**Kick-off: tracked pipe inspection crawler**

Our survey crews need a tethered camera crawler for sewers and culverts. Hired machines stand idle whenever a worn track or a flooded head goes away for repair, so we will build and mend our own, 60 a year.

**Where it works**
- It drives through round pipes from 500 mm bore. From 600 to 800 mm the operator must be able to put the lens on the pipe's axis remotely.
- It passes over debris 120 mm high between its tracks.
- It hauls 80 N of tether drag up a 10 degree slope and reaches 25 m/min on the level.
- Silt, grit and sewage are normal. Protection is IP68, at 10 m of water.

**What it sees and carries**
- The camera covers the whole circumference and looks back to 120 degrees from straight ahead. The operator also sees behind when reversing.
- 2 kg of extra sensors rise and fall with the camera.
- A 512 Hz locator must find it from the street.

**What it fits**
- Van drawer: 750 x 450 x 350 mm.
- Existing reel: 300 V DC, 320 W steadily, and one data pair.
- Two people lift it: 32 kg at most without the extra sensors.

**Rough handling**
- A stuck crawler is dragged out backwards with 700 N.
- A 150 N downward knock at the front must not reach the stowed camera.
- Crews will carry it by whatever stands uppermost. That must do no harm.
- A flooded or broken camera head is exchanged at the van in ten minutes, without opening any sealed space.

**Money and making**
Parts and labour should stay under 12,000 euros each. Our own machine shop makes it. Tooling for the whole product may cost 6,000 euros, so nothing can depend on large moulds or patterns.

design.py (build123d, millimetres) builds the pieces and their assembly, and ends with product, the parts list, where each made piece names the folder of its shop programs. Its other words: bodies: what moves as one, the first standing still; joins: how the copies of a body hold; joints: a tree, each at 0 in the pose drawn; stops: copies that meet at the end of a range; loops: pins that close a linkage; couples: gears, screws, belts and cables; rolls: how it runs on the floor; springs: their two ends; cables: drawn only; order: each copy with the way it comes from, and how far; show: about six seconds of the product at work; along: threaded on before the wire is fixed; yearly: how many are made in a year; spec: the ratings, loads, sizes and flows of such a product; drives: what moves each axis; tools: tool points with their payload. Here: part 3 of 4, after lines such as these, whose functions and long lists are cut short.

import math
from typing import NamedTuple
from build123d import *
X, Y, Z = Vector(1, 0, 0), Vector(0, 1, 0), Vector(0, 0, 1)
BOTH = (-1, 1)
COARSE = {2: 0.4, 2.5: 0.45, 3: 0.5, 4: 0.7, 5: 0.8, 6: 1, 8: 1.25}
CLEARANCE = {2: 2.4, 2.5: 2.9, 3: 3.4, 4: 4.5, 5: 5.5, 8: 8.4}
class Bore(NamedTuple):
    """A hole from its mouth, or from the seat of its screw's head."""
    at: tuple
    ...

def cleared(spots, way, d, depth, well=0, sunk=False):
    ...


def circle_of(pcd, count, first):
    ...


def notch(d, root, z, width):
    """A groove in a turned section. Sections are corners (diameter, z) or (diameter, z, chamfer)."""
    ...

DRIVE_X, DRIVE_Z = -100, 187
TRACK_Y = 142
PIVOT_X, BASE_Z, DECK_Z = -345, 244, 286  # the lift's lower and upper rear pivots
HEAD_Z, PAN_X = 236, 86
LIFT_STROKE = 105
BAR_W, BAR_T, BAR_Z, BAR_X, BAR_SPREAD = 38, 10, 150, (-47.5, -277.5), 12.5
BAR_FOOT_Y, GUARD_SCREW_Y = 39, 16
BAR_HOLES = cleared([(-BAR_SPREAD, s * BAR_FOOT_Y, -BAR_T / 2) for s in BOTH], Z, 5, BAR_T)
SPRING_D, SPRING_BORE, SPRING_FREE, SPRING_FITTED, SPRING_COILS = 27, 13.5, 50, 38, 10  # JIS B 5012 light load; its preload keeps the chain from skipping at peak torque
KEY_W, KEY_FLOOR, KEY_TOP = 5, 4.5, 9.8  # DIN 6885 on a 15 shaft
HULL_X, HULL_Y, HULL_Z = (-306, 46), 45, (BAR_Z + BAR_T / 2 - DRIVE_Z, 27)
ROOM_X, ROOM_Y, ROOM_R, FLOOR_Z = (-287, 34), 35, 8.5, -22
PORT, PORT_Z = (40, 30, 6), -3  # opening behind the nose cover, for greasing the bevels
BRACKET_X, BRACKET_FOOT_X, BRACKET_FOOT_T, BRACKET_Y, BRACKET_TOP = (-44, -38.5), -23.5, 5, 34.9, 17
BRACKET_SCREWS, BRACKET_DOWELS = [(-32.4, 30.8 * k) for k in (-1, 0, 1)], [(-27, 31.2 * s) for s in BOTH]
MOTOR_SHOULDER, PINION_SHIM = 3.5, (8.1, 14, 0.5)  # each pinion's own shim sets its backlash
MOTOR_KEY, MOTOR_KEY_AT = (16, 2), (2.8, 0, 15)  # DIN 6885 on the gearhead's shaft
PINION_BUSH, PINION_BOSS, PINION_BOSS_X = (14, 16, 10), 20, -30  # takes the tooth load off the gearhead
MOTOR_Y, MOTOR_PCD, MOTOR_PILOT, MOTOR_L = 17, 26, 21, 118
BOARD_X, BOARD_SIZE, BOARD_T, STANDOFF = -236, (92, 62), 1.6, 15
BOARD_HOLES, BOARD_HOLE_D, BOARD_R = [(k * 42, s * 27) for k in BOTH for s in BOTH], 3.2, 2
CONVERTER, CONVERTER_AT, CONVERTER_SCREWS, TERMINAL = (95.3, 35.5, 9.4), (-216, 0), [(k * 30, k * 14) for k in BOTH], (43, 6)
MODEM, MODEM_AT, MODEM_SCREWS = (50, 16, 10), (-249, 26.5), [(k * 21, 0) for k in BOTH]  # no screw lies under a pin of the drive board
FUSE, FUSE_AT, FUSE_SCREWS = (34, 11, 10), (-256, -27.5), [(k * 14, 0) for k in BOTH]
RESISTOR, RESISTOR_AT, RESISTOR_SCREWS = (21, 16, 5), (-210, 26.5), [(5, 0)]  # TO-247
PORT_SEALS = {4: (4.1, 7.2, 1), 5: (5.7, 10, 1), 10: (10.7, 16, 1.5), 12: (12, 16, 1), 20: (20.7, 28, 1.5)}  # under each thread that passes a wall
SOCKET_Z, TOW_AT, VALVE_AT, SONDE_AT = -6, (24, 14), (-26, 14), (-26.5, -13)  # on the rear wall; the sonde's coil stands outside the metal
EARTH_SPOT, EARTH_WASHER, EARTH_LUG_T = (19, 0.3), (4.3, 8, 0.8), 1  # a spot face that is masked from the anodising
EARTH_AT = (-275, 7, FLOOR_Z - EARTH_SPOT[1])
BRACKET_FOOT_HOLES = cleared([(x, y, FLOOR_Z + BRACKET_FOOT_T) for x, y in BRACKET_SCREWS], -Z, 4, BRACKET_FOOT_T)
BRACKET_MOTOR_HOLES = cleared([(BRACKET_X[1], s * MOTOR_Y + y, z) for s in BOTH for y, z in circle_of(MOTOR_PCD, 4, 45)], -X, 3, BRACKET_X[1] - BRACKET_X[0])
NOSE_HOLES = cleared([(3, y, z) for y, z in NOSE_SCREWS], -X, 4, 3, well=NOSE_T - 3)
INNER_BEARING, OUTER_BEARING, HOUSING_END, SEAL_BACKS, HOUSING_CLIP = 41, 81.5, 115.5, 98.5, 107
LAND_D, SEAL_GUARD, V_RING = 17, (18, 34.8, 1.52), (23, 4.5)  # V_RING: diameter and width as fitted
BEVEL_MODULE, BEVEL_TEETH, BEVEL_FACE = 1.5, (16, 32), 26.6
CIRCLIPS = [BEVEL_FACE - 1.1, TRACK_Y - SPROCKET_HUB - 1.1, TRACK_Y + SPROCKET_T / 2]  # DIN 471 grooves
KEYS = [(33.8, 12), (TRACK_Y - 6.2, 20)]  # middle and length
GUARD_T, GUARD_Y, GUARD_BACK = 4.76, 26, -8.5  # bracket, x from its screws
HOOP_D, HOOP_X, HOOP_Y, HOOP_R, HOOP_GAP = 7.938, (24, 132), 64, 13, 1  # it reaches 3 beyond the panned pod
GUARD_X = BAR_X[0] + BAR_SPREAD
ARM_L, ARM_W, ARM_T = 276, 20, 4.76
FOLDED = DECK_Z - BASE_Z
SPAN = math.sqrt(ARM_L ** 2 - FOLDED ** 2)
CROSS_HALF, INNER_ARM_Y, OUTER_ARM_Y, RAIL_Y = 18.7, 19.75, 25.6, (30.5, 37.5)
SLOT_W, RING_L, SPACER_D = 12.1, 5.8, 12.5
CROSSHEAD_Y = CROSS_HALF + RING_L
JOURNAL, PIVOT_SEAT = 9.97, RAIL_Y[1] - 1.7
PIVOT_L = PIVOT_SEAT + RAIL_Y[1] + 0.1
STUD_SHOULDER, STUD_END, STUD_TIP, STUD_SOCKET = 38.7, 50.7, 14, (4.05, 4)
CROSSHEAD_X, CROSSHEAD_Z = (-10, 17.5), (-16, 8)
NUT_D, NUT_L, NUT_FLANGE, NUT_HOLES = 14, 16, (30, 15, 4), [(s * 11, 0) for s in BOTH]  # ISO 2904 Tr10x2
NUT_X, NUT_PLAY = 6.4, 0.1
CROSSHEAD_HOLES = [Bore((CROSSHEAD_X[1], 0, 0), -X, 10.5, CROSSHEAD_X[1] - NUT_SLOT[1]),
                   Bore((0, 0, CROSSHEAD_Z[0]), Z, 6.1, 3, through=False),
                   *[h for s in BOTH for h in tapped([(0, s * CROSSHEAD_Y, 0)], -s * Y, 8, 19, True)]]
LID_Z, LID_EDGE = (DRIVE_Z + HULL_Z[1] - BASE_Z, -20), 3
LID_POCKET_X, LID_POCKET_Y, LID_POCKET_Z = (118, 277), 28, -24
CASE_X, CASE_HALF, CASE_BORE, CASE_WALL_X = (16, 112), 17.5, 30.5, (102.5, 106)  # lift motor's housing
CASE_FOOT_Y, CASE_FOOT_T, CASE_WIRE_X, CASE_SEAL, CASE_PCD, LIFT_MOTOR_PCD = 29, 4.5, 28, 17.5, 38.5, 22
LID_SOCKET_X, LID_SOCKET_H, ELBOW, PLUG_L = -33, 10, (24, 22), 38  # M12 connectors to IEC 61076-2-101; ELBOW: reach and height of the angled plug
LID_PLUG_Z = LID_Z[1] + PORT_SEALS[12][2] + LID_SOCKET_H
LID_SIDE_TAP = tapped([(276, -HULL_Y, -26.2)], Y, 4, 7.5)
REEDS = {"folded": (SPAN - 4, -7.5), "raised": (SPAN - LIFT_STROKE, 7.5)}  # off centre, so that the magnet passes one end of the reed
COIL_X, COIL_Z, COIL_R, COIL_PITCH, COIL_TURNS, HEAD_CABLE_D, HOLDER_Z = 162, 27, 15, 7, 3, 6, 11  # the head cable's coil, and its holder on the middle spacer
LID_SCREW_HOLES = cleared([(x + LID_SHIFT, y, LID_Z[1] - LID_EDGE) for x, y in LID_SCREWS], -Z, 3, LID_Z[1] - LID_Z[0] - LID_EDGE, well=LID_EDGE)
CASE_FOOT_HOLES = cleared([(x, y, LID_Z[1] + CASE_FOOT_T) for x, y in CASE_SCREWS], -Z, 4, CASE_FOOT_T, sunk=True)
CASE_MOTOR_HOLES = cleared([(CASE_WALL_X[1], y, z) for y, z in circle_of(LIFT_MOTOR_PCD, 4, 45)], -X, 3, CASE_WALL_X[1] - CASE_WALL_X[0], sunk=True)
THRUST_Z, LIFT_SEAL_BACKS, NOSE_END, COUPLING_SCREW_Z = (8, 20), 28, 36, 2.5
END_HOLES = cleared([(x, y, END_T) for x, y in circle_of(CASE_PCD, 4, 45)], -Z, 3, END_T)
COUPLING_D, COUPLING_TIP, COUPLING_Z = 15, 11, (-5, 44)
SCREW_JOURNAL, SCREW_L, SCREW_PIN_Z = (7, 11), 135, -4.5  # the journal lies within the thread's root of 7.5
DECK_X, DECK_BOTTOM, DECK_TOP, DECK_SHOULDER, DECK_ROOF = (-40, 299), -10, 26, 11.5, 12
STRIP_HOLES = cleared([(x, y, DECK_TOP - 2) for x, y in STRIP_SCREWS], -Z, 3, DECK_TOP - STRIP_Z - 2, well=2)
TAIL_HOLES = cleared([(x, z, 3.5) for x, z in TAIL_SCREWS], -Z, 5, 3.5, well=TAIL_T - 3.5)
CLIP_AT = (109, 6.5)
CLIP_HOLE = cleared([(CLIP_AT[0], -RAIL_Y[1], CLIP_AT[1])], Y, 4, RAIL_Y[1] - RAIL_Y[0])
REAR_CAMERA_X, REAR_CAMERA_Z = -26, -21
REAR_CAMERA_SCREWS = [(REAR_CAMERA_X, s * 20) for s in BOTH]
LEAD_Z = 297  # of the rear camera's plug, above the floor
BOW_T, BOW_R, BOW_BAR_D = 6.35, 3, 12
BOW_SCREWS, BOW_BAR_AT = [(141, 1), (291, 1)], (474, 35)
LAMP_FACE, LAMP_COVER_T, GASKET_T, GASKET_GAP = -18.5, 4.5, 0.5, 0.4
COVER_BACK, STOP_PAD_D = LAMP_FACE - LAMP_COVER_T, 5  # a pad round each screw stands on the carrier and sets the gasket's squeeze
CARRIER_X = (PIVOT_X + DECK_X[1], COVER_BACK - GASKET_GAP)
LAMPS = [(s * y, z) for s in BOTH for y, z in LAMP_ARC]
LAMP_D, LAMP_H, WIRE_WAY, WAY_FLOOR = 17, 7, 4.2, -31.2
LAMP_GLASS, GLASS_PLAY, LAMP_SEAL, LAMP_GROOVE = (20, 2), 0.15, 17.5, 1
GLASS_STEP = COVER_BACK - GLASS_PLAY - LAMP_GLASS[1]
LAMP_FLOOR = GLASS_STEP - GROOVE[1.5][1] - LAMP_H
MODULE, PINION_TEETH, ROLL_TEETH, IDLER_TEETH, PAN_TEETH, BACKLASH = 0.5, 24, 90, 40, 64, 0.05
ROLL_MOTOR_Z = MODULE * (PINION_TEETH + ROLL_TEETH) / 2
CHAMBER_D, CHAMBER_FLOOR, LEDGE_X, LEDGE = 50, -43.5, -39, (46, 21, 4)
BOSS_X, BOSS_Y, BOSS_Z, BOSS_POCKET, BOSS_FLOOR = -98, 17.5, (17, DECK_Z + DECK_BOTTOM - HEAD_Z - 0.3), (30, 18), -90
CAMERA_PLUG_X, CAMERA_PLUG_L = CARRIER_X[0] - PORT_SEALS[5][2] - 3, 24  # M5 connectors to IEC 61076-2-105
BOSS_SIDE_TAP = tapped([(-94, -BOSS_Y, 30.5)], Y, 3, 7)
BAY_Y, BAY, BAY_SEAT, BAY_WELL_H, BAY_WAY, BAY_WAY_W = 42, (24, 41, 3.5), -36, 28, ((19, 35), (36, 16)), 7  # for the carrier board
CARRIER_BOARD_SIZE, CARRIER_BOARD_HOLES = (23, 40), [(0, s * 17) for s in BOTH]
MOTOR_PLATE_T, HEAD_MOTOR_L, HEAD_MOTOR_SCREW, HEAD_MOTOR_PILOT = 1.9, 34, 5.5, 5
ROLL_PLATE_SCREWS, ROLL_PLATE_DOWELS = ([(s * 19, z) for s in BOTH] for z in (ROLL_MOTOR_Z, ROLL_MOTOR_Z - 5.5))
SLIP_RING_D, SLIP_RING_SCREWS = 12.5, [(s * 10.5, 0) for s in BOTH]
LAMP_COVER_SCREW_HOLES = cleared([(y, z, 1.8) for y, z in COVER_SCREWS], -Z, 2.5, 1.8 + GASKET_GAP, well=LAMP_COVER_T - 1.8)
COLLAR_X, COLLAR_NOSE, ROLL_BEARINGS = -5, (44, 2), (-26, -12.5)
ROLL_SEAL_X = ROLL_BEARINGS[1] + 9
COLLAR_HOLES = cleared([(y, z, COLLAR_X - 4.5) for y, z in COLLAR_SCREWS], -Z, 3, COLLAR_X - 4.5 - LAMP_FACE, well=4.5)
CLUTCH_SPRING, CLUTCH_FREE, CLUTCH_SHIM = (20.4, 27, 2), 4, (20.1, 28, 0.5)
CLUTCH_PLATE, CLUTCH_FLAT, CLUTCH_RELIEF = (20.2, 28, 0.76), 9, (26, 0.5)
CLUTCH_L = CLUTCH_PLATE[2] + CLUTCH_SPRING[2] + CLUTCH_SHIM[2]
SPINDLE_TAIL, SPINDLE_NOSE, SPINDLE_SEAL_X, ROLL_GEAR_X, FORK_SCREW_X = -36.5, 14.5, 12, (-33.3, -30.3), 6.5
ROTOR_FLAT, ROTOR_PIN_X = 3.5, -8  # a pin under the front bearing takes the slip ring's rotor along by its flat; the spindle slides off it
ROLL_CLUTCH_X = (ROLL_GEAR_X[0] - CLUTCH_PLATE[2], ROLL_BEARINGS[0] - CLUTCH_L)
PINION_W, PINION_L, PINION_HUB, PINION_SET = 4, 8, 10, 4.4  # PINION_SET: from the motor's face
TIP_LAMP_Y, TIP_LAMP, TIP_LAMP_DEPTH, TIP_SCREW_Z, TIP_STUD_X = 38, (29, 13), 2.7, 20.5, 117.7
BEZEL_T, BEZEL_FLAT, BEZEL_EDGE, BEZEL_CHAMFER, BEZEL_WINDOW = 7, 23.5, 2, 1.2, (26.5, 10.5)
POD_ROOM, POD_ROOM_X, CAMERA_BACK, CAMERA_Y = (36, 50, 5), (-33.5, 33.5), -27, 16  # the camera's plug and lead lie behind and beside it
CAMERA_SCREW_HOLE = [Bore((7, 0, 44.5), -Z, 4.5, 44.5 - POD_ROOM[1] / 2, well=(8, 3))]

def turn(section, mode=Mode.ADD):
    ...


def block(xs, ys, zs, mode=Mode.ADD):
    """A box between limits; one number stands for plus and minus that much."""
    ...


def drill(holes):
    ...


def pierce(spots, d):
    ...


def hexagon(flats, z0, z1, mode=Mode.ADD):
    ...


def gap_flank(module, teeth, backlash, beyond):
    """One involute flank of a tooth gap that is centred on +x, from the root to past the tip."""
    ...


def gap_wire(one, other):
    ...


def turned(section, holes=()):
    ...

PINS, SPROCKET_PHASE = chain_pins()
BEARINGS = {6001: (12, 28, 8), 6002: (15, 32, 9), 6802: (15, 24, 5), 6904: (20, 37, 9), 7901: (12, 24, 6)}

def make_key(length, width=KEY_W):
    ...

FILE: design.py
def make_bush(bore, d, length, flange):
    return turned([(bore, 1 - length), (d, 1 - length, 0.4), (d, 0), (flange, 0), (flange, 1), (bore, 1, 0.3)])


def make_shoulder_screw():
    with BuildPart() as screw:
        turn([(0, -11), (6, -11, 0.6), *notch(6, 4.58, -2.6, 2.6)[:3], (7.98, 0), (7.98, 12), (13, 12), (13, 17.5, 0.5), (0, 17.5)])
        hexagon(4, 14.2, 17.5, Mode.SUBTRACT)
    return screw.part


def make_standoff(d, length, stud, flats, deep):
    with BuildPart() as standoff:
        hexagon(flats, 0, length)
        turn([(0, -stud), (d, -stud, 0.2), (d, 0), (0, 0)])
        drill([Bore((0, 0, length), -Z, d, deep)])
    return standoff.part


def make_lid_socket():
    with BuildPart() as socket:
        hexagon(17, 0, 3)
        turn([(0, -7), (12, -7, 0.6), (12, 0), (15, 0), (15, LID_SOCKET_H, 0.5), (12, LID_SOCKET_H), (12, 3), (0, 3)])
    return socket.part


def make_lid_plug():
    reach, high = ELBOW
    with BuildPart() as plug:
        turn([(0, -6), (12, -6, 0.5), (12, 0), (15, 0), (15, 10, 0.5), (13, 10), (13, high + 6, 2), (0, high + 6)])
        with BuildSketch(Plane.YZ):
            with Locations((0, high)):
                Circle(4.5)
        extrude(amount=reach)
        drill([Bore((reach, 0, high), -X, HEAD_CABLE_D, 4)])
    return plug.part


def make_carrier_socket():
    with BuildPart() as socket:
        hexagon(17, 0, 4)
        turn([(0, -7), (12, -7, 0.6), (12, 12, 0.5), (0, 12)])
    return socket.part


def make_carrier_plug():
    return turned([(12, 0), (15, 0, 0.5), (15, 11, 0.5), (13.5, 11), (13.5, 24), (9, PLUG_L), (HEAD_CABLE_D, PLUG_L), (HEAD_CABLE_D, PLUG_L - 4), (0, PLUG_L - 4), (0, 9), (12, 9)])


def make_camera_socket():
    with BuildPart() as socket:
        hexagon(9, 0, 3)
        turn([(0, -6), (5, -6, 0.3), (5, 7.5, 0.3), (0, 7.5)])
    return socket.part


def make_camera_plug():
    return turned([(5, 0), (6.5, 0, 0.3), (6.5, 16), (5, CAMERA_PLUG_L), (3, CAMERA_PLUG_L), (3, CAMERA_PLUG_L - 3), (0, CAMERA_PLUG_L - 3), (0, 5), (5, 5)])


def make_coil_holder():
    with BuildPart() as holder:
        block(8.5, 5, (-4, HOLDER_Z + 5))
        chamfer(holder.edges().filter_by(Axis.Y).group_by(Axis.Z)[-1], 1.5)
        drill([Bore((0, -5, 0), Y, SPACER_D, 10), Bore((-8.5, 0, HOLDER_Z), X, HEAD_CABLE_D, 17)])
    return holder.part


def make_sonde():
    with BuildPart() as sonde:
        hexagon(17, 0, 5)
        turn([(0, -12), (10, -12, 0.6), (10, 5), (17, 5), (17, 60, 2), (0, 60)])
    return sonde.part


def make_fill_valve():
    with BuildPart() as valve:
        turn([(0, -6), (5, -6, 0.5), (5, 0), (14, 0), (14, 2, 0.4), (0, 2)])
        hexagon(10, 2, 6.5)
    return valve.part


def make_tether_socket():
    with BuildPart() as socket:
        hexagon(28, 0, 6)
        turn([(0, -18), (20, -18, 1), (20, 6), (22, 6), (22, 22, 1), (17, 22), (17, 8), (0, 8)])
        with Locations((0, 0, 12)), PolarLocations(4.5, 5):
            Cylinder(1, 8)
        block((7, 9), 1, (8, 20))
    return socket.part


def make_earth_lug():
    with BuildPart() as lug:
        with BuildSketch():
            Circle(4)
            Rectangle(9, 3, align=(Align.MIN, Align.CENTER))
            Circle(2.15, mode=Mode.SUBTRACT)
        extrude(amount=EARTH_LUG_T)
        block((5, 9), 1.5, (0, 3))
    return lug.part


def make_tow_eye():
    with BuildPart() as eye:
        turn([(0, -13), (6, -13, 0.6), (6, 0), (20, 0), (20, 2.7), (4.5, 6), (0, 6)])
        with Locations((0, 0, 18.2)):
            Torus(14, 4, rotation=(90, 0, 0))
    return eye.part


def make_gear_motor(d, length, gearbox, boss, shaft, spots, thread):
    """Gearhead, motor and encoder behind the face at z = 0."""
    with BuildPart() as motor:
        turn([(0, -length), (d - 1, -length, 0.5), (d - 1, -0.88 * length), (d, -0.88 * length), *notch(d, d - 0.6, -gearbox, 0.5), (d, 0, 0.3),
              (boss, 0), (boss, 1.5, 0.2), (shaft + 0.1, 1.5), (shaft + 0.1, -6), (0, -6)])
        drill([Bore((x, y, 0), -Z, thread, 2 * thread) for x, y in spots])
    return motor.part


def make_motor_shaft(d, length):
    with BuildPart() as shaft:
        turn([(0, -6), (d - 0.02, -6), (d - 0.02, length, 0.3), (0, length)])
        block((d / 2 - 0.5, d), d, (3, length), Mode.SUBTRACT)
    return shaft.part


def make_drive_motor_shaft():
    with BuildPart() as shaft:
        turn([(0, -6), (7.98, -6), *notch(7.98, 11, 2, MOTOR_SHOULDER - 2), (7.98, 24, 0.3), (0, 24)])
        add(Plane(MOTOR_KEY_AT, Z, X) * make_key(*MOTOR_KEY), mode=Mode.SUBTRACT)
    return shaft.part


DRIVE_MOTOR = (32, MOTOR_L, 42, MOTOR_PILOT - 0.04, 8, circle_of(MOTOR_PCD, 4, 45), 3)
LIFT_MOTOR = (28, 72, 28, 16, 6, circle_of(LIFT_MOTOR_PCD, 4, 45), 3)
HEAD_MOTOR = (16, HEAD_MOTOR_L, 16, HEAD_MOTOR_PILOT - 0.02, 3, circle_of(2 * HEAD_MOTOR_SCREW, 2, 0), 2)


def bevel_teeth(teeth, mate, hub):
    """A straight bevel gear with its apex at the origin; hub: its section from the back of the teeth round to the bore's front."""
    cone, toe = math.atan2(teeth, mate), 0.7
    virtual = teeth / math.cos(cone)

    def on_back_cone(rise, across=0):
        return Vector(BEVEL_MODULE * teeth / 2 + rise * math.cos(cone), across, BEVEL_MODULE * mate / 2 - rise * math.sin(cone))

    tip, root = on_back_cone(BEVEL_MODULE), on_back_cone(-2.2 * BEVEL_MODULE)
    turn([(2 * p.X, p.Z) for p in (on_back_cone(-1.3 * BEVEL_MODULE) * toe, tip * toe, tip, root)] + hub)
    flank = gap_flank(BEVEL_MODULE, virtual, 0.2, 0.5)
    gap = Solid.make_loft([gap_wire(*([on_back_cone(x - BEVEL_MODULE * virtual / 2, s * y) * size for x, y in flank] for s in BOTH)) for size in (0.66, 1.03)], True)
    add([gap.rotate(Axis.Z, (k + 0.5 * (teeth < mate)) * 360 / teeth) for k in range(teeth)], mode=Mode.SUBTRACT)


def make_bevel_wheel():
    back = INNER_BEARING - MOTOR_Y
    with BuildPart() as wheel:
        bevel_teeth(*reversed(BEVEL_TEETH), [(27, 16), (27, back - 1), (20.3, back - 1), (20.3, back), (15, back), (15, BEVEL_FACE - MOTOR_Y)])
        block((0, KEY_TOP), KEY_W / 2, back, Mode.SUBTRACT)
    return wheel.part


def make_bevel_pinion():
    with BuildPart() as pinion:
        bevel_teeth(*BEVEL_TEETH, [(18, 26), (18, 29.5), (13.96, 29.5), (13.96, 40, 0.5), (8, 40), (8, 17.4)])
        block((0, 5), 1, 40, Mode.SUBTRACT)
    return pinion.part


def make_lead_screw():
    d, length = SCREW_JOURNAL
    return turned([(0, -length), (d - 0.02, -length, 0.3), (d - 0.02, 0), (10, 0), (10, SCREW_L, 1), (0, SCREW_L)], [Bore((d / 2, 0, SCREW_PIN_Z), -X, 3, d)])


def make_lift_nut():
    with BuildPart() as nut:
        with BuildSketch():
            SlotOverall(*NUT_FLANGE[:2])
            pierce(NUT_HOLES, CLEARANCE[3])
            pierce([(0, 0)], 10)
        extrude(amount=NUT_FLANGE[2])
        turn([(10, -NUT_L), (NUT_D - 0.05, -NUT_L, 0.5), (NUT_D - 0.05, 0), (10, 0)])
    return nut.part


def make_module(size, screws):
    """A potted electronic block with its screw holes."""
    with BuildPart() as module:
        with BuildSketch():
            RectangleRounded(*size[:2], 1.5)
            if screws:
                pierce(screws, CLEARANCE[3])
        extrude(amount=size[2])
    return module.part


def make_converter():
    """A flat case with a pair of screw terminals sunk into each end."""
    with BuildPart() as converter:
        add(make_module(CONVERTER, CONVERTER_SCREWS))
        drill([Bore((k * TERMINAL[0], s * TERMINAL[1], CONVERTER[2]), -Z, 7, 2) for k in BOTH for s in BOTH])
    return converter.part


def make_rear_camera():
    with BuildPart() as camera:
        block((REAR_CAMERA_X - 13, REAR_CAMERA_X + 13), 28, (REAR_CAMERA_Z, DECK_ROOF))
        fillet(camera.edges().filter_by(Axis.Z), 4)
        with BuildSketch(Plane.XY.offset(REAR_CAMERA_Z)):  # a rib down each side
            with Locations(*[(REAR_CAMERA_X + 4, s * 26.5) for s in BOTH]):
                Circle(3.5)
        extrude(amount=DECK_ROOF - REAR_CAMERA_Z)
        drill([Bore((REAR_CAMERA_X - 13, y, -6), X, d, 1.5) for y, d in ((0, 14), (-14, 7), (14, 7))])
        drill(cleared([(x, y, DECK_ROOF - 24) for x, y in REAR_CAMERA_SCREWS], Z, 3, 24, well=10))
    return camera.part


def make_cable_clip():
    with BuildPart() as clip:
        block(4, 4.5, (0, 11))
        drill([Bore((0, 0, 0), Z, 4, 5.6), Bore((-4, 0, 8), X, 3.2, 8)])
    return clip.part


def make_spot_lamp():
    return turned([(0, 0), (LAMP_D, 0), (LAMP_D, LAMP_H), (13, LAMP_H), (12, 3.8), (9, 5.8), (4, 6.8), (0, 6.8)])


def make_tip_lamp():
    with BuildPart() as lamp:
        with BuildSketch():
            SlotOverall(TIP_LAMP[0] - 0.2, TIP_LAMP[1] - 0.2)
        extrude(amount=TIP_LAMP_DEPTH)
        with BuildSketch():
            SlotOverall(BEZEL_WINDOW[0] - 0.3, BEZEL_WINDOW[1] - 0.3)
        extrude(amount=7)
    return lamp.part


def make_tip_lens():
    return turned([(0, 0), (9.4, 0), (9.4, 1), (7, 2), (3, 2.5), (0, 2.5)])


def make_slip_ring_stator():
    with BuildPart() as stator:
        turn([(0, -2), (SLIP_RING_D, -2), (SLIP_RING_D, 28, 0.4), (5.1, 28), (5.1, 20), (0, 20)])
        with BuildSketch():
            SlotOverall(27, 13)
            pierce(SLIP_RING_SCREWS, CLEARANCE[2])
        extrude(amount=-2)
    return stator.part


def make_slip_ring_rotor():
    with BuildPart() as rotor:
        turn([(0, 20), (5, 20), (5, 29), (9.9, 29), (9.9, 33, 0.6), (0, 33)])
        block((ROTOR_FLAT, 5), 5, (29, 33), Mode.SUBTRACT)  # the gas passes this flat, so that one valve fills head and carrier
    return rotor.part


def make_zoom_camera():
    top = POD_ROOM[1] / 2
    with BuildPart() as camera:
        block((CAMERA_BACK, 28), CAMERA_Y, 20.75)
        chamfer(camera.edges().filter_by(Axis.X), 1.5)
        block((1, 13), 6, (0, top))
        with Locations(Plane.YZ.offset(28)):
            Cylinder(13, 7)
        drill([Bore((31.5, 0, 0), -X, 18, 1.5), Bore((CAMERA_SCREW_HOLE[0].at[0], 0, top), -Z, 4, 6)])
    return camera.part


# ================================================================ pieces
ALUMINIUM, STAINLESS, SHEET_STEEL = "aluminium 6061-T6", "stainless steel 303", "stainless steel 304"
CLEAR, BLACK, BRIGHT = "anodised aluminium", "#262629 anodised", "stainless steel"


def thread(male, d, start, end, pitch=0):
    """A thread between two points, or between two heights on z."""
    start, end = [p if isinstance(p, tuple) else (0, 0, p) for p in (start, end)]
    return {"male": male, "d": d, "pitch": pitch or COARSE[d], "from": start, "to": end}


def made(material, finish, *names):
    return {name: {"folder": name.lower().replace(" ", "_"), "material": material, "finish": finish} for name in names}


def bought(what, material, finish, grams, *threads):
    return {"bought": what, "material": material, "finish": finish, "grams": grams, **({"threads": list(threads)} if threads else {})}


def circlip(what, grams):
    return {**bought(what + ", stainless", "stainless spring steel", BRIGHT, grams), "flexible": True}


def gear_motor(name, what, grams, sizes):
    taps = [thread(False, sizes[6], (x, y, 0), (x, y, -2 * sizes[6])) for x, y in sizes[5]]
    return {name: bought(what, "steel", "blackened steel", 0.97 * grams, *taps), name + " shaft": bought(what, "steel", "steel", 0.03 * grams)}


def ball_bearing(number, kind=None, grams=0):
    what = f"{kind} {number}, stainless, " + " x ".join(map(str, BEARINGS[number]))
    return {f"Bearing {number} {ring}": bought(what, "stainless steel", BRIGHT, share * grams) if kind else {"bought": f"BEARING {number}"}
            for ring, share in (("outer", 0.75), ("inner", 0.25))}


CHAIN = "roller chain 12B-1 stainless, 68 pitches, straight two-hole lugs on the outer links"
HEAD_CABLE = "PUR spring cable 6 mm, 12 x 0.14 mm2"
TIP_LAMP_UNIT, SLIP_RING = "twin LED lamp 12 V 2 W with driver, potted IP68", "capsule slip ring 12.5 mm, 12 ways, 2 A"
PIECES = {
    **made(ALUMINIUM, CLEAR, "Outer plate", "Inner plate", "Wheel", "Yoke", "Anchor", "Hull", "Lid", "Nose cover", "Motor bracket", "Lift arm", "Crosshead",
           "Platform", "Tail arm", "Carrier", "Lamp cover", "Collar", "Fork", "Fork cover", "Lamp bezel", "Pod shell", "Pod cap"),
    **made(ALUMINIUM, BLACK, "Shaft cap", "Slider", "Cross bar", "Axle housing", "Lift housing", "Lift cap", "Lift nose"),
    **made(ALUMINIUM, "dark grey paint", "Pad insert"),
    **made(STAINLESS, BRIGHT, "Axle", "Stay", "Rear axle", "Wheel spacer", "Rear spacer", "Hub sleeve", "Spring cup", "Sprocket", "Arm spacer", "Slide stud",
           "Slide axle", "Pivot pin", "Coupling", "Thrust sleeve", "Spindle", "Pinion", "Gear trunnion", "Cable trunnion", "Bow bar"),
    **made("stainless steel 420", BRIGHT, "Output shaft"),
    **made(SHEET_STEEL, BRIGHT, "Guard bracket", "Guard hoop", "Roll motor plate", "Pan motor plate", "Clutch plate", "Window retainer", "Seal guard", "Bow plate"),
    **made("brass C360", "brass", "Roll gear", "Pan gear", "Idler gear"),
    **made("acetal (POM)", "black plastic", "Top strip", "Arm ring", "Arm tube"),
    **made("acrylic", "black plastic", "Window frame"),
    **made("rubber NBR", "#303032 rubber", "Pad"),
    **made("silicone", "light grey rubber", "Lamp gasket"),
    **made("FR4", "green", "Drive board", "Control board", "Carrier board", "Head board"),
    **gear_motor("Drive motor", "planetary gear motor 32 mm, 24 V 100 W, 44:1, 168 rpm, 4.7 N m, encoder", 540, DRIVE_MOTOR),
    **gear_motor("Lift motor", "planetary gear motor 28 mm, 24 V 22 W, coreless, 53:1, 200 rpm, 0.62 N m, encoder", 210, LIFT_MOTOR),
    **gear_motor("Head motor", "gear motor 16 mm, 12 V 2 W, 485:1, 15 rpm, 0.2 N m, encoder", 28, HEAD_MOTOR),
    **ball_bearing(6002), **ball_bearing(6802), **ball_bearing(7901, "angular contact ball bearing", 11),
    **ball_bearing(6001, "rubber-sealed (2RS) ball bearing", 21), **ball_bearing(6904, "shielded ball bearing", 37),
    "Right chain": bought(CHAIN + ", left side", "stainless steel", "dark grey steel", 1850),
    "Left chain": bought(CHAIN + ", right side", "stainless steel", "dark grey steel", 1850),
    "Die spring": bought(f"die spring 27 x 13.5, free length {SPRING_FREE}, 49 N/mm, JIS B 5012 light load, coated yellow", "spring steel", "#e0a812 paint", 55),
    "Clutch spring": {**bought(f"wave spring washer 27 x 20.4, free length {CLUTCH_FREE}, 105 N/mm", "stainless spring steel", BRIGHT, 1.5), "flexible": True},
    "Clutch shim": bought("shim ring DIN 988 20 x 28 x 0.5", "steel", "steel", 1.2),
    "Pinion shim": bought("shim ring DIN 988 8 x 14 x 0.5", "steel", "steel", 0.4),
    "Bevel wheel": bought("bevel gear module 1.5, 32 teeth, bore 15 with keyway, hardened", "steel C45", "steel", 95),
    "Bevel pinion": bought("bevel gear module 1.5, 16 teeth, bore 8 with keyway, hardened, hub ground to 14", "steel C45", "steel", 30),
    "Pinion bush": bought("wrapped composite bush 14 x 16 x 10", "steel with PTFE lining", "steel", 3.5),
    "Lead screw": bought("rolled lead screw Tr10x2 x 146, stainless, one end turned to 7", "stainless steel", BRIGHT, 72, thread(True, 10, 0, SCREW_L, 2)),
    "Lift nut": bought("flanged lead screw nut Tr10x2, self-lubricating acetal with PTFE", "acetal (POM)", "#d9cf9a plastic", 4,
                       thread(False, 10, NUT_FLANGE[2], -NUT_L, 2)),
    "Lock nut": {"bought": "ISO7040 M8", "finish": BRIGHT},
    "Thin nut": {"bought": "ISO4035 M8", "finish": BRIGHT},
    "Nut": {"bought": "ISO4032 M8", "finish": BRIGHT},
    "Washer": {"bought": "ISO7089 M8", "finish": BRIGHT},
    "Tension rod": {"bought": "ROD M8x70", "finish": BRIGHT},
    "Dowel": {"bought": "ISO2338 4x14"},
    "Bracket dowel": {"bought": "ISO2338 3x10"},
    "Plate dowel": {"bought": "ISO2338 2x6"},
    "Rotor pin": {"bought": "ISO2338 2x6"},
    "Cross pin": {"bought": "ISO2338 3x10", "finish": BRIGHT},
    "Magnet": {"bought": "MAGNET 6x3"},
    "Index magnet": {"bought": "MAGNET 3x1"},
    "Shaft circlip": circlip("shaft circlip DIN 471 15 x 1", 0.7),
    "Spindle circlip": circlip("shaft circlip DIN 471 20 x 1.2", 1.3),
    "Screw circlip": {"bought": "DIN6799 9", "finish": BRIGHT},
    "Pin circlip": circlip("shaft circlip DIN 471 10 x 1", 0.3),
    "Housing circlip": circlip("bore circlip DIN 472 35 x 1.5", 3.5),
    "Nose circlip": circlip("bore circlip DIN 472 22 x 1", 1.1),
    "Wire bush": bought("plain bush 10 x 12 x 12, plastic", "PA6", "black plastic", 0.5),
    "Motor key": bought("parallel key DIN6885 A 2 x 2 x 16, steel C45", "steel C45", "steel", 0.5),
    "Bevel key": bought("parallel key DIN6885 A 5 x 5 x 12, steel C45", "steel C45", "steel", 2.1),
    "Sprocket key": bought("parallel key DIN6885 A 5 x 5 x 20, stainless", "stainless steel", BRIGHT, 3.7),
    "Wheel seal": bought("rotary shaft seal 16 x 28 x 7, with dust lip, nbr", "rubber NBR", "black rubber", 6),
    "Axle seal": bought("rotary shaft seal 17 x 35 x 7, pressure lip for 5 bar, nbr", "rubber NBR", "black rubber", 10),
    "V-ring seal": bought("V-ring seal V-16A, free bore 14, for shafts of 15.5 to 17.5, nbr", "rubber NBR", "black rubber", 0.7),
    "Lift seal": bought("rotary shaft seal 12 x 22 x 5, pressure lip for 5 bar, nbr", "rubber NBR", "black rubber", 3),
    "Roll seal": bought("rotary shaft seal 25 x 37 x 5, two opposed PTFE lips", "rubber FKM", "black rubber", 5),
    "Pan seal": bought("rotary shaft seal 14 x 20 x 2.5, two opposed PTFE lips", "rubber FKM", "black rubber", 1),
    "Lid seal": bought("O-ring 250 x 2, NBR", "rubber NBR", "black rubber", 3),
    "Nose seal": bought("O-ring 44 x 2, NBR", "rubber NBR", "black rubber", 0.6),
    "Fork seal": bought("O-ring 85 x 1.5, NBR", "rubber NBR", "black rubber", 0.6),
    "Pod seal": bought("O-ring 59 x 1.5, NBR", "rubber NBR", "black rubber", 0.4),
    "Arm bush": bought("flanged plain bush 8 x 10 x 5.5, flange 15, acetal with PTFE", "acetal (POM)", "dark grey plastic", 0.37),
    "End bush": bought("flanged plain bush 10 x 12 x 5.5, flange 15, acetal with PTFE", "acetal (POM)", "dark grey plastic", 0.37),
    "Slot bush": bought("flanged plain bush 10 x 12 x 7, flange 18, acetal with PTFE", "acetal (POM)", "dark grey plastic", 0.56),
    "Shoulder screw": bought("shoulder screw 8 x 12, M6, ISO 7379, stainless", "stainless steel", BRIGHT, 11.9, thread(True, 6, -2.6, -11)),
    "Board standoff": bought("brass board spacer M3 x 15 with stud", "brass", "brass", 3.3, thread(True, 3, 0, -6), thread(False, 3, 15, 8)),
    "Head standoff": bought("brass board spacer M2 x 5 with stud", "brass", "brass", 0.6, thread(True, 2, 0, -3), thread(False, 2, 5, 1.5)),
    "Lid socket": bought("keyed panel socket M12, 12 ways 1.5 A, IP68, with flat lead and plug, wired pin for pin", "brass", "nickel", 16,
                         thread(True, 12, 0, -7, 1.5), thread(False, 12, LID_SOCKET_H, 3, 1)),
    "Carrier socket": bought("keyed panel connector M12, 12 pins 1.5 A, IP68, with flat lead and plug, wired pin for pin", "brass", "nickel", 16,
                             thread(True, 12, 0, -7, 1.5), thread(True, 12, 4, 12, 1)),
    "Lid plug": bought(f"angled plug M12, 12 pins and nut of brass, IP68, moulded on {HEAD_CABLE}", "brass", "black plastic", 14, thread(True, 12, 0, -6, 1)),
    "Carrier plug": bought(f"straight female plug M12, 12 contacts and nut of brass, IP68, moulded on {HEAD_CABLE}", "brass", "black plastic", 12, thread(False, 12, 0, 9, 1)),
    "Camera socket": bought("keyed panel connector M5, 4 pins 1 A, IP68, with loose leads", "brass", "nickel", 2.5,
                            thread(True, 5, 0, -6, 0.5), thread(True, 5, 3, 7.5, 0.5)),
    "Camera plug": bought("straight female plug M5, 4 contacts and nut of brass, IP68, moulded on the rear camera's lead", "brass", "black plastic", 2, thread(False, 5, 0, 5, 0.5)),
    "Coil holder": bought("clip for 6 mm cable on a 12.5 mm rod", "PA6", "black plastic", 2),
    "Fill valve": bought("gas fill valve M5 with 0.7 bar relief and sealing cap", "stainless steel", BRIGHT, 6, thread(True, 5, 0, -6)),
    "Tether socket": bought("keyed bulkhead power socket M20 x 1.5, 5 pins, 600 V 5 A, IP68", "stainless steel", BRIGHT, 70, thread(True, 20, 0, -18, 1.5)),
    "Earth lug": bought("crimp ring terminal M4, 1 mm2, tinned", "copper", "tin", 0.6),
    "Earth washer": bought("serrated lock washer DIN 6798 A 4.3, stainless", "stainless spring steel", BRIGHT, 0.2),
    "Tow eye": bought("eye bolt M6, 75 kg, stainless A2", "stainless steel", BRIGHT, 45, thread(True, 6, 0, -13)),
    "Converter": bought("isolated DC-DC converter, chassis mount with screw terminals, 300 V to 24 V 500 W", "potted electronics", "black plastic", 115),
    "Brake resistor": bought("thick-film power resistor 2.7 ohm 100 W, TO-247, with leads and plug", "potted electronics", "black plastic", 7),
    "Fuse holder": bought("covered fuse holder with ceramic fuse 5 x 20, 3.15 A 400 V DC", "PA6", "black plastic", 5),
    "Modem": bought("two-wire Ethernet modem module with serial and video inputs, 5 V 2 W", "potted electronics", "dark grey plastic", 20),
    "Sonde": bought("512 Hz locating transmitter 12 V 1 W, in a plastic capsule M10 x 1, IP68", "potted electronics", "black plastic", 35, thread(True, 10, 0, -12, 1)),
    "Reed switch": bought("flat reed switch 23 x 14 x 5, 24 V 0.5 A", "ABS", "black plastic", 3),
    "Rear camera": bought("rear view camera with two LEDs and sealed plug, 12 V 2 W, IP68", "aluminium", CLEAR, 85),
    "Cable clip": bought("cable holder for 3 mm cable, M4 insert", "PA6", "black plastic", 1, thread(False, 4, 0, 5.6)),
    "Spot lamp": bought("LED spot module 17 mm, 24 V 3 W with driver and lens", "aluminium", "chrome", 4),
    "Lamp glass": bought("toughened glass disc 20 x 2, thickness within 0.05", "glass", "clear", 1.6),
    "Tip lamp": bought(TIP_LAMP_UNIT, "aluminium", BLACK, 4),
    "Tip lens": bought(TIP_LAMP_UNIT, "glass", "chrome", 0.3),
    "Slip ring stator": bought(SLIP_RING, "aluminium", "black plastic", 8),
    "Slip ring rotor": bought(SLIP_RING, "PA6", "black plastic", 2),
    "Zoom camera": bought("camera block, 2 megapixels, 10x optical zoom, serial control, 12 V 4 W", "ABS", "black plastic", 80, thread(False, 4, (7, 0, 25), (7, 0, 19))),
    "Window": bought("sapphire window 35 x 26 x 3", "glass", "clear", 11),
}
PIECES["Slide stud"]["threads"] = [thread(True, 8, CROSSHEAD_Y - 2, CROSSHEAD_Y - STUD_TIP)]
PIECES["Crosshead"]["threads"] = [thread(False, h.d, h.at, tuple(Vector(h.at) + h.way * h.depth), h.pitch) for h in CROSSHEAD_HOLES if h.kind == "tap"]

# ================================================================ where every copy sits, and the order of assembly
PLACES, BODIES = {}, {"frame": []}
JOINS, JOINTS, COUPLES, DRIVES, STOPS, SPRINGS, ORDER = ([] for _ in range(7))
SCREW_NAMES = {"ISO4762": "Cap screw", "ISO10642": "Sunk screw", "ISO4026": "Set screw", "ISO7380": "Button screw", "ISO7045": "Pan screw"}
HULL, BASE, DECK = Pos(DRIVE_X, 0, DRIVE_Z), Pos(PIVOT_X, 0, BASE_Z), Pos(PIVOT_X, 0, DECK_Z)
HEAD, POD = Pos(0, 0, HEAD_Z), Pos(PAN_X, 0, HEAD_Z)
SIDE = {-1: "right", 1: "left"}


def facing(at, way, mark=None):
    """A place whose z points along way, and whose x along mark."""
    return Plane(at, x_dir=mark if mark is not None else Y if abs(way.X) > 0.5 else X, z_dir=way).location


def outward(side, x, y, z, mark=X):
    return facing((x, side * y, z), side * Y, mark)


def put(piece, body, *places):
    """Adds copies of a piece to a body, and gives their names."""
    known = PLACES.setdefault(piece, [])
    names = [f"{piece}-{len(known) + k + 1}" for k in range(len(places))]
    known += places
    BODIES.setdefault(body, []).extend(names)
    return names


def step(names, way=None, travel=30):
    return {"put": names, "from": way, "travel": travel} if way is not None else {"put": names}


def group(name, steps, way=None, travel=30, **how):
    return [{"group": name, "steps": steps}, {**step(["@" + name], way, travel), **how}]


def join(kind, these, those):
    JOINS.extend([a, those[k % len(those)], kind] for k, a in enumerate(these))


def screws(standard, d, length, body, places):
    """Stainless A2-70. Screws, studs and plain nuts go in with medium thread locker, all but the earth screw."""
    name = f"{SCREW_NAMES[standard]} M{d}x{length}"
    PIECES[name] = {"bought": f"{standard} M{d}x{length}", "finish": BRIGHT}
    return step(put(name, body, *places), Plane(places[0]).z_dir, length + 15)


def seats(base, holes):
    return [base * facing(h.at, -h.way) for h in holes]


def o_ring(bore, cord, body, *places):
    PIECES[f"Seal ring {bore}x{cord}"] = {"bought": f"ORING {bore}x{cord}"}
    return put(f"Seal ring {bore}x{cord}", body, *places)


def port_seal(d, body, place):
    """A sealing ring on a wall, and the place of what is screwed down on it."""
    what, material = ("flat gland gasket", "polyethylene") if d == 12 else ("bonded seal with nitrile lip", "stainless steel")
    PIECES[f"Port seal M{d}"] = bought(f"{what} M{d}, " + " x ".join(map(str, PORT_SEALS[d])), material, BRIGHT, round(d ** 2 / 160, 1))
    return step(put(f"Port seal M{d}", body, place), Plane(place).z_dir), place * Pos(0, 0, PORT_SEALS[d][2])


def port(piece, d, body, place):
    seal, seat = port_seal(d, body, place)
    return [seal, step(put(piece, body, seat), Plane(place).z_dir)]


def bearing(number, place, outer_body, inner_body, housing=None, shaft=None):
    """Both rings of a ball bearing, and what each is pressed into or onto."""
    outer, inner = put(f"Bearing {number} outer", outer_body, place), put(f"Bearing {number} inner", inner_body, place)
    if housing:
        join("press", outer, housing)
    if shaft:
        join("press", inner, shaft)
    return outer + inner


def back_to_back(piece, place, housing):
    """Two lip seals with grease between them: the inner one faces the gas, the outer one the water."""
    seals = put(piece, "frame", place * Rot(180, 0, 0), place)
    join("press", seals, housing)
    return [step([seal], Plane(place).z_dir, 90) for seal in seals]


def dowels(piece, body, into, places):
    pins = put(piece, body, *places)
    join("press", pins, into)
    return step(pins, Plane(places[0]).z_dir, 70)


def joint(name, on, at, axis, moves=None, kind="hinge", **more):
    JOINTS.append({"name": name, "type": kind, "on": on, "moves": moves or name, "at": at, "axis": axis, **more})


def couple(follows, drive, ratio, follower, driver):
    COUPLES.append({"follows": follows, "drive": drive, "ratio": ratio, "between": follower + driver})


def shaft_place(side, y):
    """On the output shaft, turned so that the sprocket meets the chain."""
    return outward(side, DRIVE_X, y, DRIVE_Z, X.rotate(Axis.Y, -SPROCKET_PHASE))

def fit_drives():
    bracket = [step(put("Motor bracket", "frame", HULL))]
    for s in BOTH:
        track, rotor, out = f"{SIDE[s]} track", f"{SIDE[s]} motor", s * Y
        housing = put("Axle housing", "frame", outward(s, DRIVE_X, 0, DRIVE_Z))
        shaft = put("Output shaft", track, shaft_place(s, 0))
        key_place = shaft_place(s, KEYS[0][0]) * facing((KEY_FLOOR, 0, 0), X, Z)
        key, v_ring = put("Bevel key", track, key_place), put("V-ring seal", track, shaft_place(s, SEAL_BACKS + 7 + SEAL_GUARD[2]))
        join("press", v_ring, shaft)
        ORDER.extend(group(f"{SIDE[s]} axle", [
            step(shaft),
            step(bearing(6002, shaft_place(s, OUTER_BEARING), "frame", track, housing, shaft), -out, 90),
            step(housing, -out, 110),
            step(bearing(6002, shaft_place(s, INNER_BEARING), "frame", track, housing, shaft), -out, 40),
            *back_to_back("Axle seal", shaft_place(s, SEAL_BACKS), housing),
            step(put("Seal guard", "frame", shaft_place(s, SEAL_BACKS + 7)), out, 90),
            step(put("Housing circlip", "frame", shaft_place(s, HOUSING_CLIP + 0.1)), out, 90),
            step(v_ring, out, 90),
            step(o_ring(35.5, 1.5, "frame", shaft_place(s, 45.5)), -out),
            step(key, Plane(key_place).z_dir)], out, 40))
        ORDER.append({"put": put("Bevel wheel", track, shaft_place(s, MOTOR_Y)), "path": [-out * 19, Z * 70]})
        ORDER.append({"put": put("Shaft circlip", track, shaft_place(s, CIRCLIPS[0] + 0.1)), "path": [-out * 8, Z * 70]})

        face = HULL * facing((BRACKET_X[0], s * MOTOR_Y, 0), X)
        tooth = Z.rotate(Axis.X, -s * SPROCKET_PHASE * BEVEL_TEETH[1] / BEVEL_TEETH[0] % (360 / BEVEL_TEETH[0]))
        apex = HULL * facing((0, s * MOTOR_Y, 0), -X, tooth)
        motor = put("Drive motor", "frame", face) + put("Drive motor shaft", rotor, facing(face.position, X, tooth))
        pinion = put("Bevel pinion", rotor, apex)
        bush = put("Pinion bush", "frame", HULL * facing((PINION_BOSS_X, s * MOTOR_Y, 0), -X))
        join("press", bush, ["Motor bracket-1"])
        join("glue", pinion, motor[1:])  # the key drives it, the tooth load seats it on its shim, and retaining compound keeps it there
        spun = facing(face.position, X, tooth)
        keyed = [step(motor), step(put("Pinion shim", rotor, spun * Pos(0, 0, MOTOR_SHOULDER)), X), step(put("Motor key", rotor, spun * facing(MOTOR_KEY_AT, X, Z)), tooth)]
        bracket += [step(bush, -X), *group(rotor, keyed, -X, 40),
                    screws("ISO4762", 3, 10, "frame", seats(HULL, [h for h in BRACKET_MOTOR_HOLES if s * h.at[1] > 0])), step(pinion, X)]
        joint(track, "frame", (DRIVE_X, s * TRACK_Y, DRIVE_Z), Y)
        joint(rotor, "frame", face.position, X)
        couple(rotor, track, s * BEVEL_TEETH[1] / BEVEL_TEETH[0], pinion, [f"Bevel wheel-{len(PLACES['Bevel wheel'])}"])
        DRIVES.append({"joint": track, "by": motor, "rated": 8.4, "peak": 13, "speed": 504})
    ORDER.extend(group("drive motors", bracket, path=[(-12, 0, 0), (0, 0, 70)]))
    ORDER.append(dowels("Bracket dowel", "frame", ["Hull-1"], [HULL * Pos(*at, FLOOR_Z - 5) for at in BRACKET_DOWELS]))
    ORDER.append({**screws("ISO4762", 4, 10, "frame", seats(HULL, BRACKET_FOOT_HOLES)), "travel": 70})


def fit_electrics():
    """All that lies on the floor is wired before the drive board covers it, and that is plugged before the control board goes on."""
    for piece, d, at in (("Tether socket", 20, (0, SOCKET_Z)), ("Sonde", 10, SONDE_AT), ("Fill valve", 5, VALVE_AT)):
        ORDER.extend(port(piece, d, "frame", HULL * facing((HULL_X[0], *at), -X, Z)))
    ORDER.append(step(put("Tow eye", "frame", HULL * facing((HULL_X[0], *TOW_AT), -X, Z)), -X))
    earth = HULL * facing(EARTH_AT, Z, -Y)
    for piece, thick in (("Earth washer", EARTH_WASHER[2]), ("Earth lug", EARTH_LUG_T), ("Earth washer", EARTH_WASHER[2])):
        ORDER.append(step(put(piece, "frame", earth), Z, 70))
        earth = earth * Pos(0, 0, thick)
    ORDER.append(screws("ISO4762", 4, 8, "frame", [earth]))
    for piece, size, at, spots, length in (("Converter", CONVERTER, CONVERTER_AT, CONVERTER_SCREWS, 14), ("Modem", MODEM, MODEM_AT, MODEM_SCREWS, 16),
                                           ("Fuse holder", FUSE, FUSE_AT, FUSE_SCREWS, 16), ("Brake resistor", RESISTOR, RESISTOR_AT, RESISTOR_SCREWS, 10)):
        place = HULL * Pos(*at, FLOOR_Z)
        ORDER.extend([step(put(piece, "frame", place), Z, 70), screws("ISO4762", 3, length, "frame", [place * Pos(*p, size[2]) for p in spots])])
    level = FLOOR_Z
    for board in ("Drive board", "Control board"):
        ORDER.append(step(put("Board standoff", "frame", *[HULL * Pos(BOARD_X + x, y, level) for x, y in BOARD_HOLES]), Z, 70))
        ORDER.append(step(put(board, "frame", HULL * Pos(BOARD_X, 0, level + STANDOFF)), Z, 70))
        level += STANDOFF + BOARD_T
    ORDER.append(screws("ISO4762", 3, 6, "frame", [HULL * Pos(BOARD_X + x, y, level) for x, y in BOARD_HOLES]))
    nose = HULL * Pos(HULL_X[1], 0, 0)
    ORDER.extend([step(put("Nose seal", "frame", nose * facing((-0.75, 0, PORT_Z), X)), X), step(put("Nose cover", "frame", nose), X),
                  screws("ISO4762", 4, 10, "frame", seats(nose, NOSE_HOLES))])


def on_lift_axis(x, way=X):
    return BASE * facing((x, 0, 0), way, Z)


def lift_drive(motor):
    """Built at the bench. The lead screw is pinned once the seals are on, with the coupling's tip in a V-block, so that the bearings take none of the press."""
    front, end = on_lift_axis(CASE_X[1]), on_lift_axis(CASE_X[1] + COUPLING_Z[1])
    coupling, nose = put("Coupling", "lead screw", front), put("Lift nose", "frame", front)
    pin = put("Cross pin", "lead screw", end * facing((-5, 0, SCREW_PIN_Z), X))
    join("press", pin, coupling)
    return group("lift drive", [
        step(put("Lift housing", "frame", BASE)),
        step(motor, -X, 120),
        screws("ISO10642", 3, 8, "frame", seats(BASE, CASE_MOTOR_HOLES)),
        *group("lift cap", [step(put("Lift cap", "frame", on_lift_axis(CASE_X[0], -X))), step(o_ring(28, 1.5, "frame", on_lift_axis(CASE_X[0] + 2.5)), X)], -X),
        screws("ISO4762", 3, 10, "frame", seats(on_lift_axis(CASE_X[0], -X), END_HOLES)),
        step(put("Thrust sleeve", "frame", front * Pos(0, 0, THRUST_Z[0])), X),
        *group("thrust bearing", [step(coupling),
                                  *[step(bearing(7901, front * Pos(0, 0, z), "frame", "lead screw", nose, coupling), X, 50) for z in (THRUST_Z[0], sum(THRUST_Z) / 2)],
                                  step(put("Screw circlip", "lead screw", front * Pos(0, 0, THRUST_Z[1])), Z)], X),
        screws("ISO4026", 4, 5, "lead screw", [front * facing((COUPLING_D / 2, 0, COUPLING_SCREW_Z), X)]),
        *group("lift nose", [step(nose), step(o_ring(28, 1.5, "frame", front * Pos(0, 0, -2.5)), -X)], X, 60),
        screws("ISO4762", 3, 10, "frame", seats(front, END_HOLES)),
        *back_to_back("Lift seal", front * Pos(0, 0, LIFT_SEAL_BACKS), nose),
        step(put("Nose circlip", "frame", front * Pos(0, 0, LIFT_SEAL_BACKS + 5.1)), X),
        step(put("Lead screw", "lead screw", end), X), step(pin, Z)], Z, 50)


def close_hull():
    """The lid is built first, with all that has a lead. These are plugged in while it is held above the hull."""
    lid, bush = put("Lid", "frame", BASE), put("Wire bush", "frame", BASE * Pos(CASE_WIRE_X, 0, LID_Z[0] + 2))
    reeds = put("Reed switch", "frame", *[BASE * facing((*at, LID_POCKET_Z), -Z, Y) for at in REEDS.values()])
    motor = put("Lift motor", "frame", on_lift_axis(CASE_WALL_X[0])) + put("Lift motor shaft", "lead screw", on_lift_axis(CASE_WALL_X[0]))
    join("glue", reeds, lid)
    join("press", bush, lid)
    DRIVES.append({"joint": "lift", "by": motor, "rated": 560, "peak": 800, "speed": 6.6})
    ORDER.append(step(put("Lid seal", "frame", HULL * Pos(sum(ROOM_X) / 2, 0, HULL_Z[1] - 0.75)), Z))
    ORDER.extend(group("lid", [
        step(lid), step(reeds, -Z), *port("Lid socket", 12, "frame", BASE * Pos(LID_SOCKET_X, 0, LID_Z[1])),
        screws("ISO4762", 4, 6, "frame", seats(BASE, LID_SIDE_TAP)),
        step(bush, Z), step(o_ring(16, 1.5, "frame", BASE * Pos(CASE_WIRE_X, 0, LID_Z[1] - 0.6)), Z),
        *lift_drive(motor), screws("ISO10642", 4, 10, "frame", seats(BASE, CASE_FOOT_HOLES))], Z, 90))
    ORDER.append(screws("ISO4762", 3, 14, "frame", seats(BASE, LID_SCREW_HOLES)))
    for x in BAR_X:
        ORDER.extend([step(put("Cross bar", "frame", Pos(x, 0, BAR_Z)), -Z), screws("ISO4762", 5, 20, "frame", seats(Pos(x, 0, BAR_Z), BAR_HOLES))])
    top = BAR_Z + BAR_T / 2
    bracket, hoop = put("Guard bracket", "frame", Pos(GUARD_X, 0, top)), put("Guard hoop", "frame", Pos(HOOP_X[0], 0, top + GUARD_T / 2))
    join("weld", hoop, bracket)  # TIG, from both sides
    ORDER.extend(group("guard", [step(bracket), step(hoop, Z)], X))
    ORDER.append(screws("ISO7380", 5, 12, "frame", [Pos(GUARD_X, s * GUARD_SCREW_Y, top + GUARD_T) for s in BOTH]))


def fit_crosshead():
    flange = BASE * facing((SPAN + NUT_X, 0, 0), X)
    crosshead, magnet = put("Crosshead", "crosshead", BASE * Pos(SPAN, 0, 0)), put("Magnet", "crosshead", BASE * Pos(SPAN, 0, CROSSHEAD_Z[0]))
    nut = put("Lift nut", "crosshead", flange)
    join("glue", magnet, crosshead)
    ORDER.extend(group("lift nut", [step(crosshead), step(magnet, -Z), step(nut, Z)], X, 40))
    joint("lift", "frame", (PIVOT_X + SPAN, 0, BASE_Z), -X, "crosshead", "slide", range=[0, LIFT_STROKE])
    joint("lead screw", "frame", on_lift_axis(CASE_X[1] + THRUST_Z[0]).position, X)
    couple("lead screw", "lift", 180, ["Lead screw-1"], nut)


def fit_scissor():
    middle = (PIVOT_X + SPAN / 2, BASE_Z + FOLDED / 2)
    front = PIVOT_X + SPAN
    spacer, holder = put("Arm spacer", "inner arms", outward(1, middle[0], 0, middle[1])), put("Coil holder", "inner arms", Pos(middle[0], 0, middle[1]))
    join("clamp", holder, spacer)
    steps = [step(spacer), step(holder, Y)]
    for s in BOTH:
        for body, y, slope in (("inner arms", INNER_ARM_Y, 1), ("outer arms", OUTER_ARM_Y, -1)):
            place = outward(s, middle[0], y, middle[1], Vector(SPAN, 0, slope * FOLDED)) * Rot(180, 0, 0)
            arm = put("Lift arm", body, place * Pos(0, 0, -ARM_T))
            bushes = put("Arm bush", body, place) + put("End bush", body, *[place * Pos(k * ARM_L / 2, 0, 0) for k in BOTH])
            join("press", bushes, arm)
            steps += group(f"{SIDE[s]} of the {body}", [step(arm), step(bushes, -s * Y)], s * Y)
        steps.append(step(put("Shoulder screw", "inner arms", outward(s, middle[0], CROSS_HALF, middle[1])), s * Y))
    ORDER.extend(group("scissor", steps, Z, 70))

    def spacers(body, x, z, inner):
        """A tube between a pair of arms, and two rings that fill the room of the other pair."""
        ring_y = RAIL_Y[0] - 0.1 - RING_L / 2 if inner else CROSS_HALF + 0.05 + RING_L / 2
        return [step(put("Arm tube", body, outward(1, x, 0, z)), Z, 60),
                {"put": put("Arm ring", body, *[outward(s, x, ring_y, z) for s in BOTH]), "path": [(22 if x == front else -22, 0, 0), (0, 0, 80)]}]

    def pin(body, z):
        place = facing((PIVOT_X, -PIVOT_SEAT, z), Y)
        return [step(put("Pivot pin", body, place), -Y, 90), step(put("Pin circlip", body, place * Pos(0, 0, PIVOT_L)), Y)]

    def slides(body, z):
        return [step(put(piece, body, outward(s, front, y, z)), s * Y) for s in BOTH
                for piece, y in (("Slot bush", RAIL_Y[1] + 0.1), ("Washer", STUD_SHOULDER), ("Lock nut", STUD_SHOULDER + 1.6))]

    ORDER.extend([*spacers("frame", PIVOT_X, BASE_Z, True), *pin("frame", BASE_Z),
                  *[step(put("Slide stud", "crosshead", outward(s, front, 0, BASE_Z)), s * Y, 45) for s in BOTH], *slides("crosshead", BASE_Z),
                  step(put("Lid plug", "frame", BASE * Pos(LID_SOCKET_X, 0, LID_PLUG_Z)), Z, 70),
                  *spacers("platform", PIVOT_X, DECK_Z, False), *spacers("inner arms", front, DECK_Z, True)])
    upper_pins = [*pin("platform", DECK_Z), step(put("Slide axle", "inner arms", outward(1, front, 0, DECK_Z)), -Y, 100), *slides("inner arms", DECK_Z)]
    ORDER.extend(group("deck", [
        step(put("Platform", "platform", DECK)),
        step(put("Top strip", "platform", DECK), Z),
        screws("ISO4762", 3, 10, "platform", seats(DECK, STRIP_HOLES)),
        step(put("Rear camera", "platform", DECK), -Z),
        screws("ISO4762", 3, 30, "platform", [DECK * facing((x, y, DECK_ROOF - 24), -Z) for x, y in REAR_CAMERA_SCREWS]),
        step(put("Cable clip", "platform", DECK * facing((CLIP_AT[0], -RAIL_Y[0], CLIP_AT[1]), Y)), -Z),
        screws("ISO7380", 4, 12, "platform", seats(DECK, CLIP_HOLE))], Z, 60))
    tail = DECK * outward(-1, 0, RAIL_Y[1], 0)
    ORDER.extend([*upper_pins, step(put("Tail arm", "platform", tail), -Y), screws("ISO4762", 5, 10, "platform", seats(tail, TAIL_HOLES))])
    bar = put("Bow bar", "platform", DECK * facing((BOW_BAR_AT[0], 0, BOW_BAR_AT[1]), Y))
    for s, y, more in ((-1, -RAIL_Y[1], [step(bar, Y)]), (1, RAIL_Y[1] + BOW_T, [])):
        ORDER.extend([step(put("Bow plate", "platform", DECK * facing((0, y, 0), -Y)), s * Y), *more,
                      screws("ISO7380", 5, 12, "platform", [DECK * facing((x, s * (RAIL_Y[1] + BOW_T), z), s * Y) for x, z in BOW_SCREWS + [BOW_BAR_AT]])])
    joint("inner arms", "frame", (PIVOT_X, 0, BASE_Z), -Y)
    joint("outer arms", "inner arms", (middle[0], 0, middle[1]), Y)
    joint("platform", "outer arms", (PIVOT_X, 0, DECK_Z), -Y)
    STOPS.extend({"joint": "lift", "at": at, "between": ["Slot bush-1", "Lid-1"]} for at in (0, LIFT_STROKE))


def ahead(x, y=0, z=0, mark=Y):
    return HEAD * facing((x, y, z), X, mark)


def head_motor(body, rotor, place, mark):
    """A gear motor behind its plate, and its pinion with a tooth along mark."""
    way, spun = Plane(place).z_dir, facing(place.position, Plane(place).z_dir, mark)
    motor = put("Head motor", body, place) + put("Head motor shaft", rotor, spun)
    pinion = put("Pinion", rotor, spun * Pos(0, 0, PINION_SET))
    joint(rotor, body, place.position, way)
    return motor, pinion, [step(motor, -way), screws("ISO4762", 2, 5, body, [place * Pos(s * HEAD_MOTOR_SCREW, 0, MOTOR_PLATE_T) for s in BOTH]),
                           step(pinion, way), screws("ISO4026", 2, 3, rotor, [spun * facing((4, 0, PINION_SET + 6), X)])]


def clutch(body, place):
    """A keyed plate on a wheel's face, the wave spring, and the shim that sets it."""
    return [put(piece, body, place * Pos(0, 0, z)) for piece, z in (("Clutch plate", 0), ("Clutch spring", CLUTCH_PLATE[2]), ("Clutch shim", CLUTCH_L - CLUTCH_SHIM[2]))]


def build_lamp_plate():
    """The carrier with its sockets, board, roll drive, lamps and roll bearing."""
    socket, lead_port, board = HEAD * facing((BOSS_X, 0, ROLL_MOTOR_Z), -X), facing((CARRIER_X[0], 0, LEAD_Z), -X), ahead(BAY_SEAT, BAY_Y)
    steps = [step(put("Carrier", "platform", HEAD)), *port("Carrier socket", 12, "platform", socket), *port("Camera socket", 5, "platform", lead_port),
             screws("ISO7380", 3, 6, "platform", seats(HEAD, BOSS_SIDE_TAP)),
             dowels("Plate dowel", "platform", ["Carrier-1"], [ahead(LEDGE_X - 4, y, z) for y, z in ROLL_PLATE_DOWELS]),
             step(put("Carrier board", "platform", board), X),
             screws("ISO4762", 2, 5, "platform", [board * Pos(*at, BOARD_T) for at in CARRIER_BOARD_HOLES])]
    joint("head roll", "platform", (COLLAR_X, 0, HEAD_Z), X, "roll wheel")
    motor, pinion, motor_steps = head_motor("platform", "roll motor", ahead(LEDGE_X, 0, ROLL_MOTOR_Z), Z)
    slip_ring = put("Slip ring stator", "platform", ahead(LEDGE_X)) + put("Slip ring rotor", "fork", ahead(LEDGE_X))
    steps += group("roll drive", [
        step(put("Roll motor plate", "platform", ahead(LEDGE_X))), *motor_steps, step(slip_ring, -X, 50),
        screws("ISO4762", 2, 4, "platform", [HEAD * facing((LEDGE_X - 2, y, z), -X) for y, z in SLIP_RING_SCREWS])], X, 70)
    cover = ahead(COVER_BACK)
    steps += [
        screws("ISO4762", 2.5, 6, "platform", [ahead(LEDGE_X + MOTOR_PLATE_T, y, z) for y, z in ROLL_PLATE_SCREWS]),
        step(put("Spot lamp", "platform", *[ahead(LAMP_FLOOR, y, z) for y, z in LAMPS]), X),
        step(o_ring(14, 1.5, "platform", *[ahead(GLASS_STEP - 0.6, y, z) for y, z in LAMPS]), X),
        step(put("Lamp glass", "platform", *[ahead(GLASS_STEP, y, z) for y, z in LAMPS]), X),
        step(put("Lamp gasket", "platform", ahead(CARRIER_X[1] + (GASKET_GAP - GASKET_T) / 2)), X),
        *group("lamp cover", [step(put("Lamp cover", "platform", cover)),
                              step(o_ring(16, 1.5, "platform", *[cover * Pos(y, z, (LAMP_GROOVE - GLASS_PLAY) / 2) for y, z in LAMPS]), -X)], X),
        screws("ISO4762", 2.5, 6, "platform", seats(cover, LAMP_COVER_SCREW_HOLES))]
    collar, spindle, gear = put("Collar", "platform", ahead(0)), put("Spindle", "fork", ahead(0)), put("Roll gear", "roll wheel", ahead(0))
    seal = put("Roll seal", "platform", ahead(ROLL_SEAL_X))
    plate, spring, shim = clutch("fork", ahead(ROLL_CLUTCH_X[1], mark=Z))
    joint("roll clutch", "roll wheel", (COLLAR_X, 0, HEAD_Z), X, "fork", holds_by=plate + gear)
    join("press", seal, collar)
    rear_bearing, front_bearing = (bearing(6904, ahead(x), "platform", "fork", collar, spindle) for x in ROLL_BEARINGS)
    # A tube through the empty rear seat backs the front bearing's inner ring while the spindle is pressed in.
    # The rear bearing is then pressed home by both rings at once, with the spindle's nose and the collar on a stepped anvil
    steps += group("roll bearing", [
        step(collar), step(front_bearing, X), step(seal, X),
        *group("spindle", [step(spindle), dowels("Rotor pin", "fork", spindle, [HEAD * facing((ROTOR_PIN_X, ROTOR_FLAT + 0.1, 0), Y)])], X, 60),
        *[step(names, -X) for names in (rear_bearing, shim, spring, plate, gear)],
        step(put("Clutch plate", "fork", ahead(ROLL_CLUTCH_X[0], mark=Z)), -X),
        step(put("Spindle circlip", "fork", ahead(ROLL_CLUTCH_X[0] - 1.2, mark=-Y)), -X),
        step(o_ring(47.5, 1.5, "platform", ahead(-21.2)), -X),
        step(o_ring(19.5, 1.5, "fork", ahead(SPINDLE_SEAL_X)), X)], X, 50)
    couple("roll motor", "head roll", -ROLL_TEETH / PINION_TEETH, pinion, gear)
    DRIVES.append({"joint": "head roll", "by": motor, "rated": 0.6, "peak": 0.7, "speed": 24})
    return steps + [screws("ISO4762", 3, 20, "platform", seats(ahead(0), COLLAR_HOLES))]
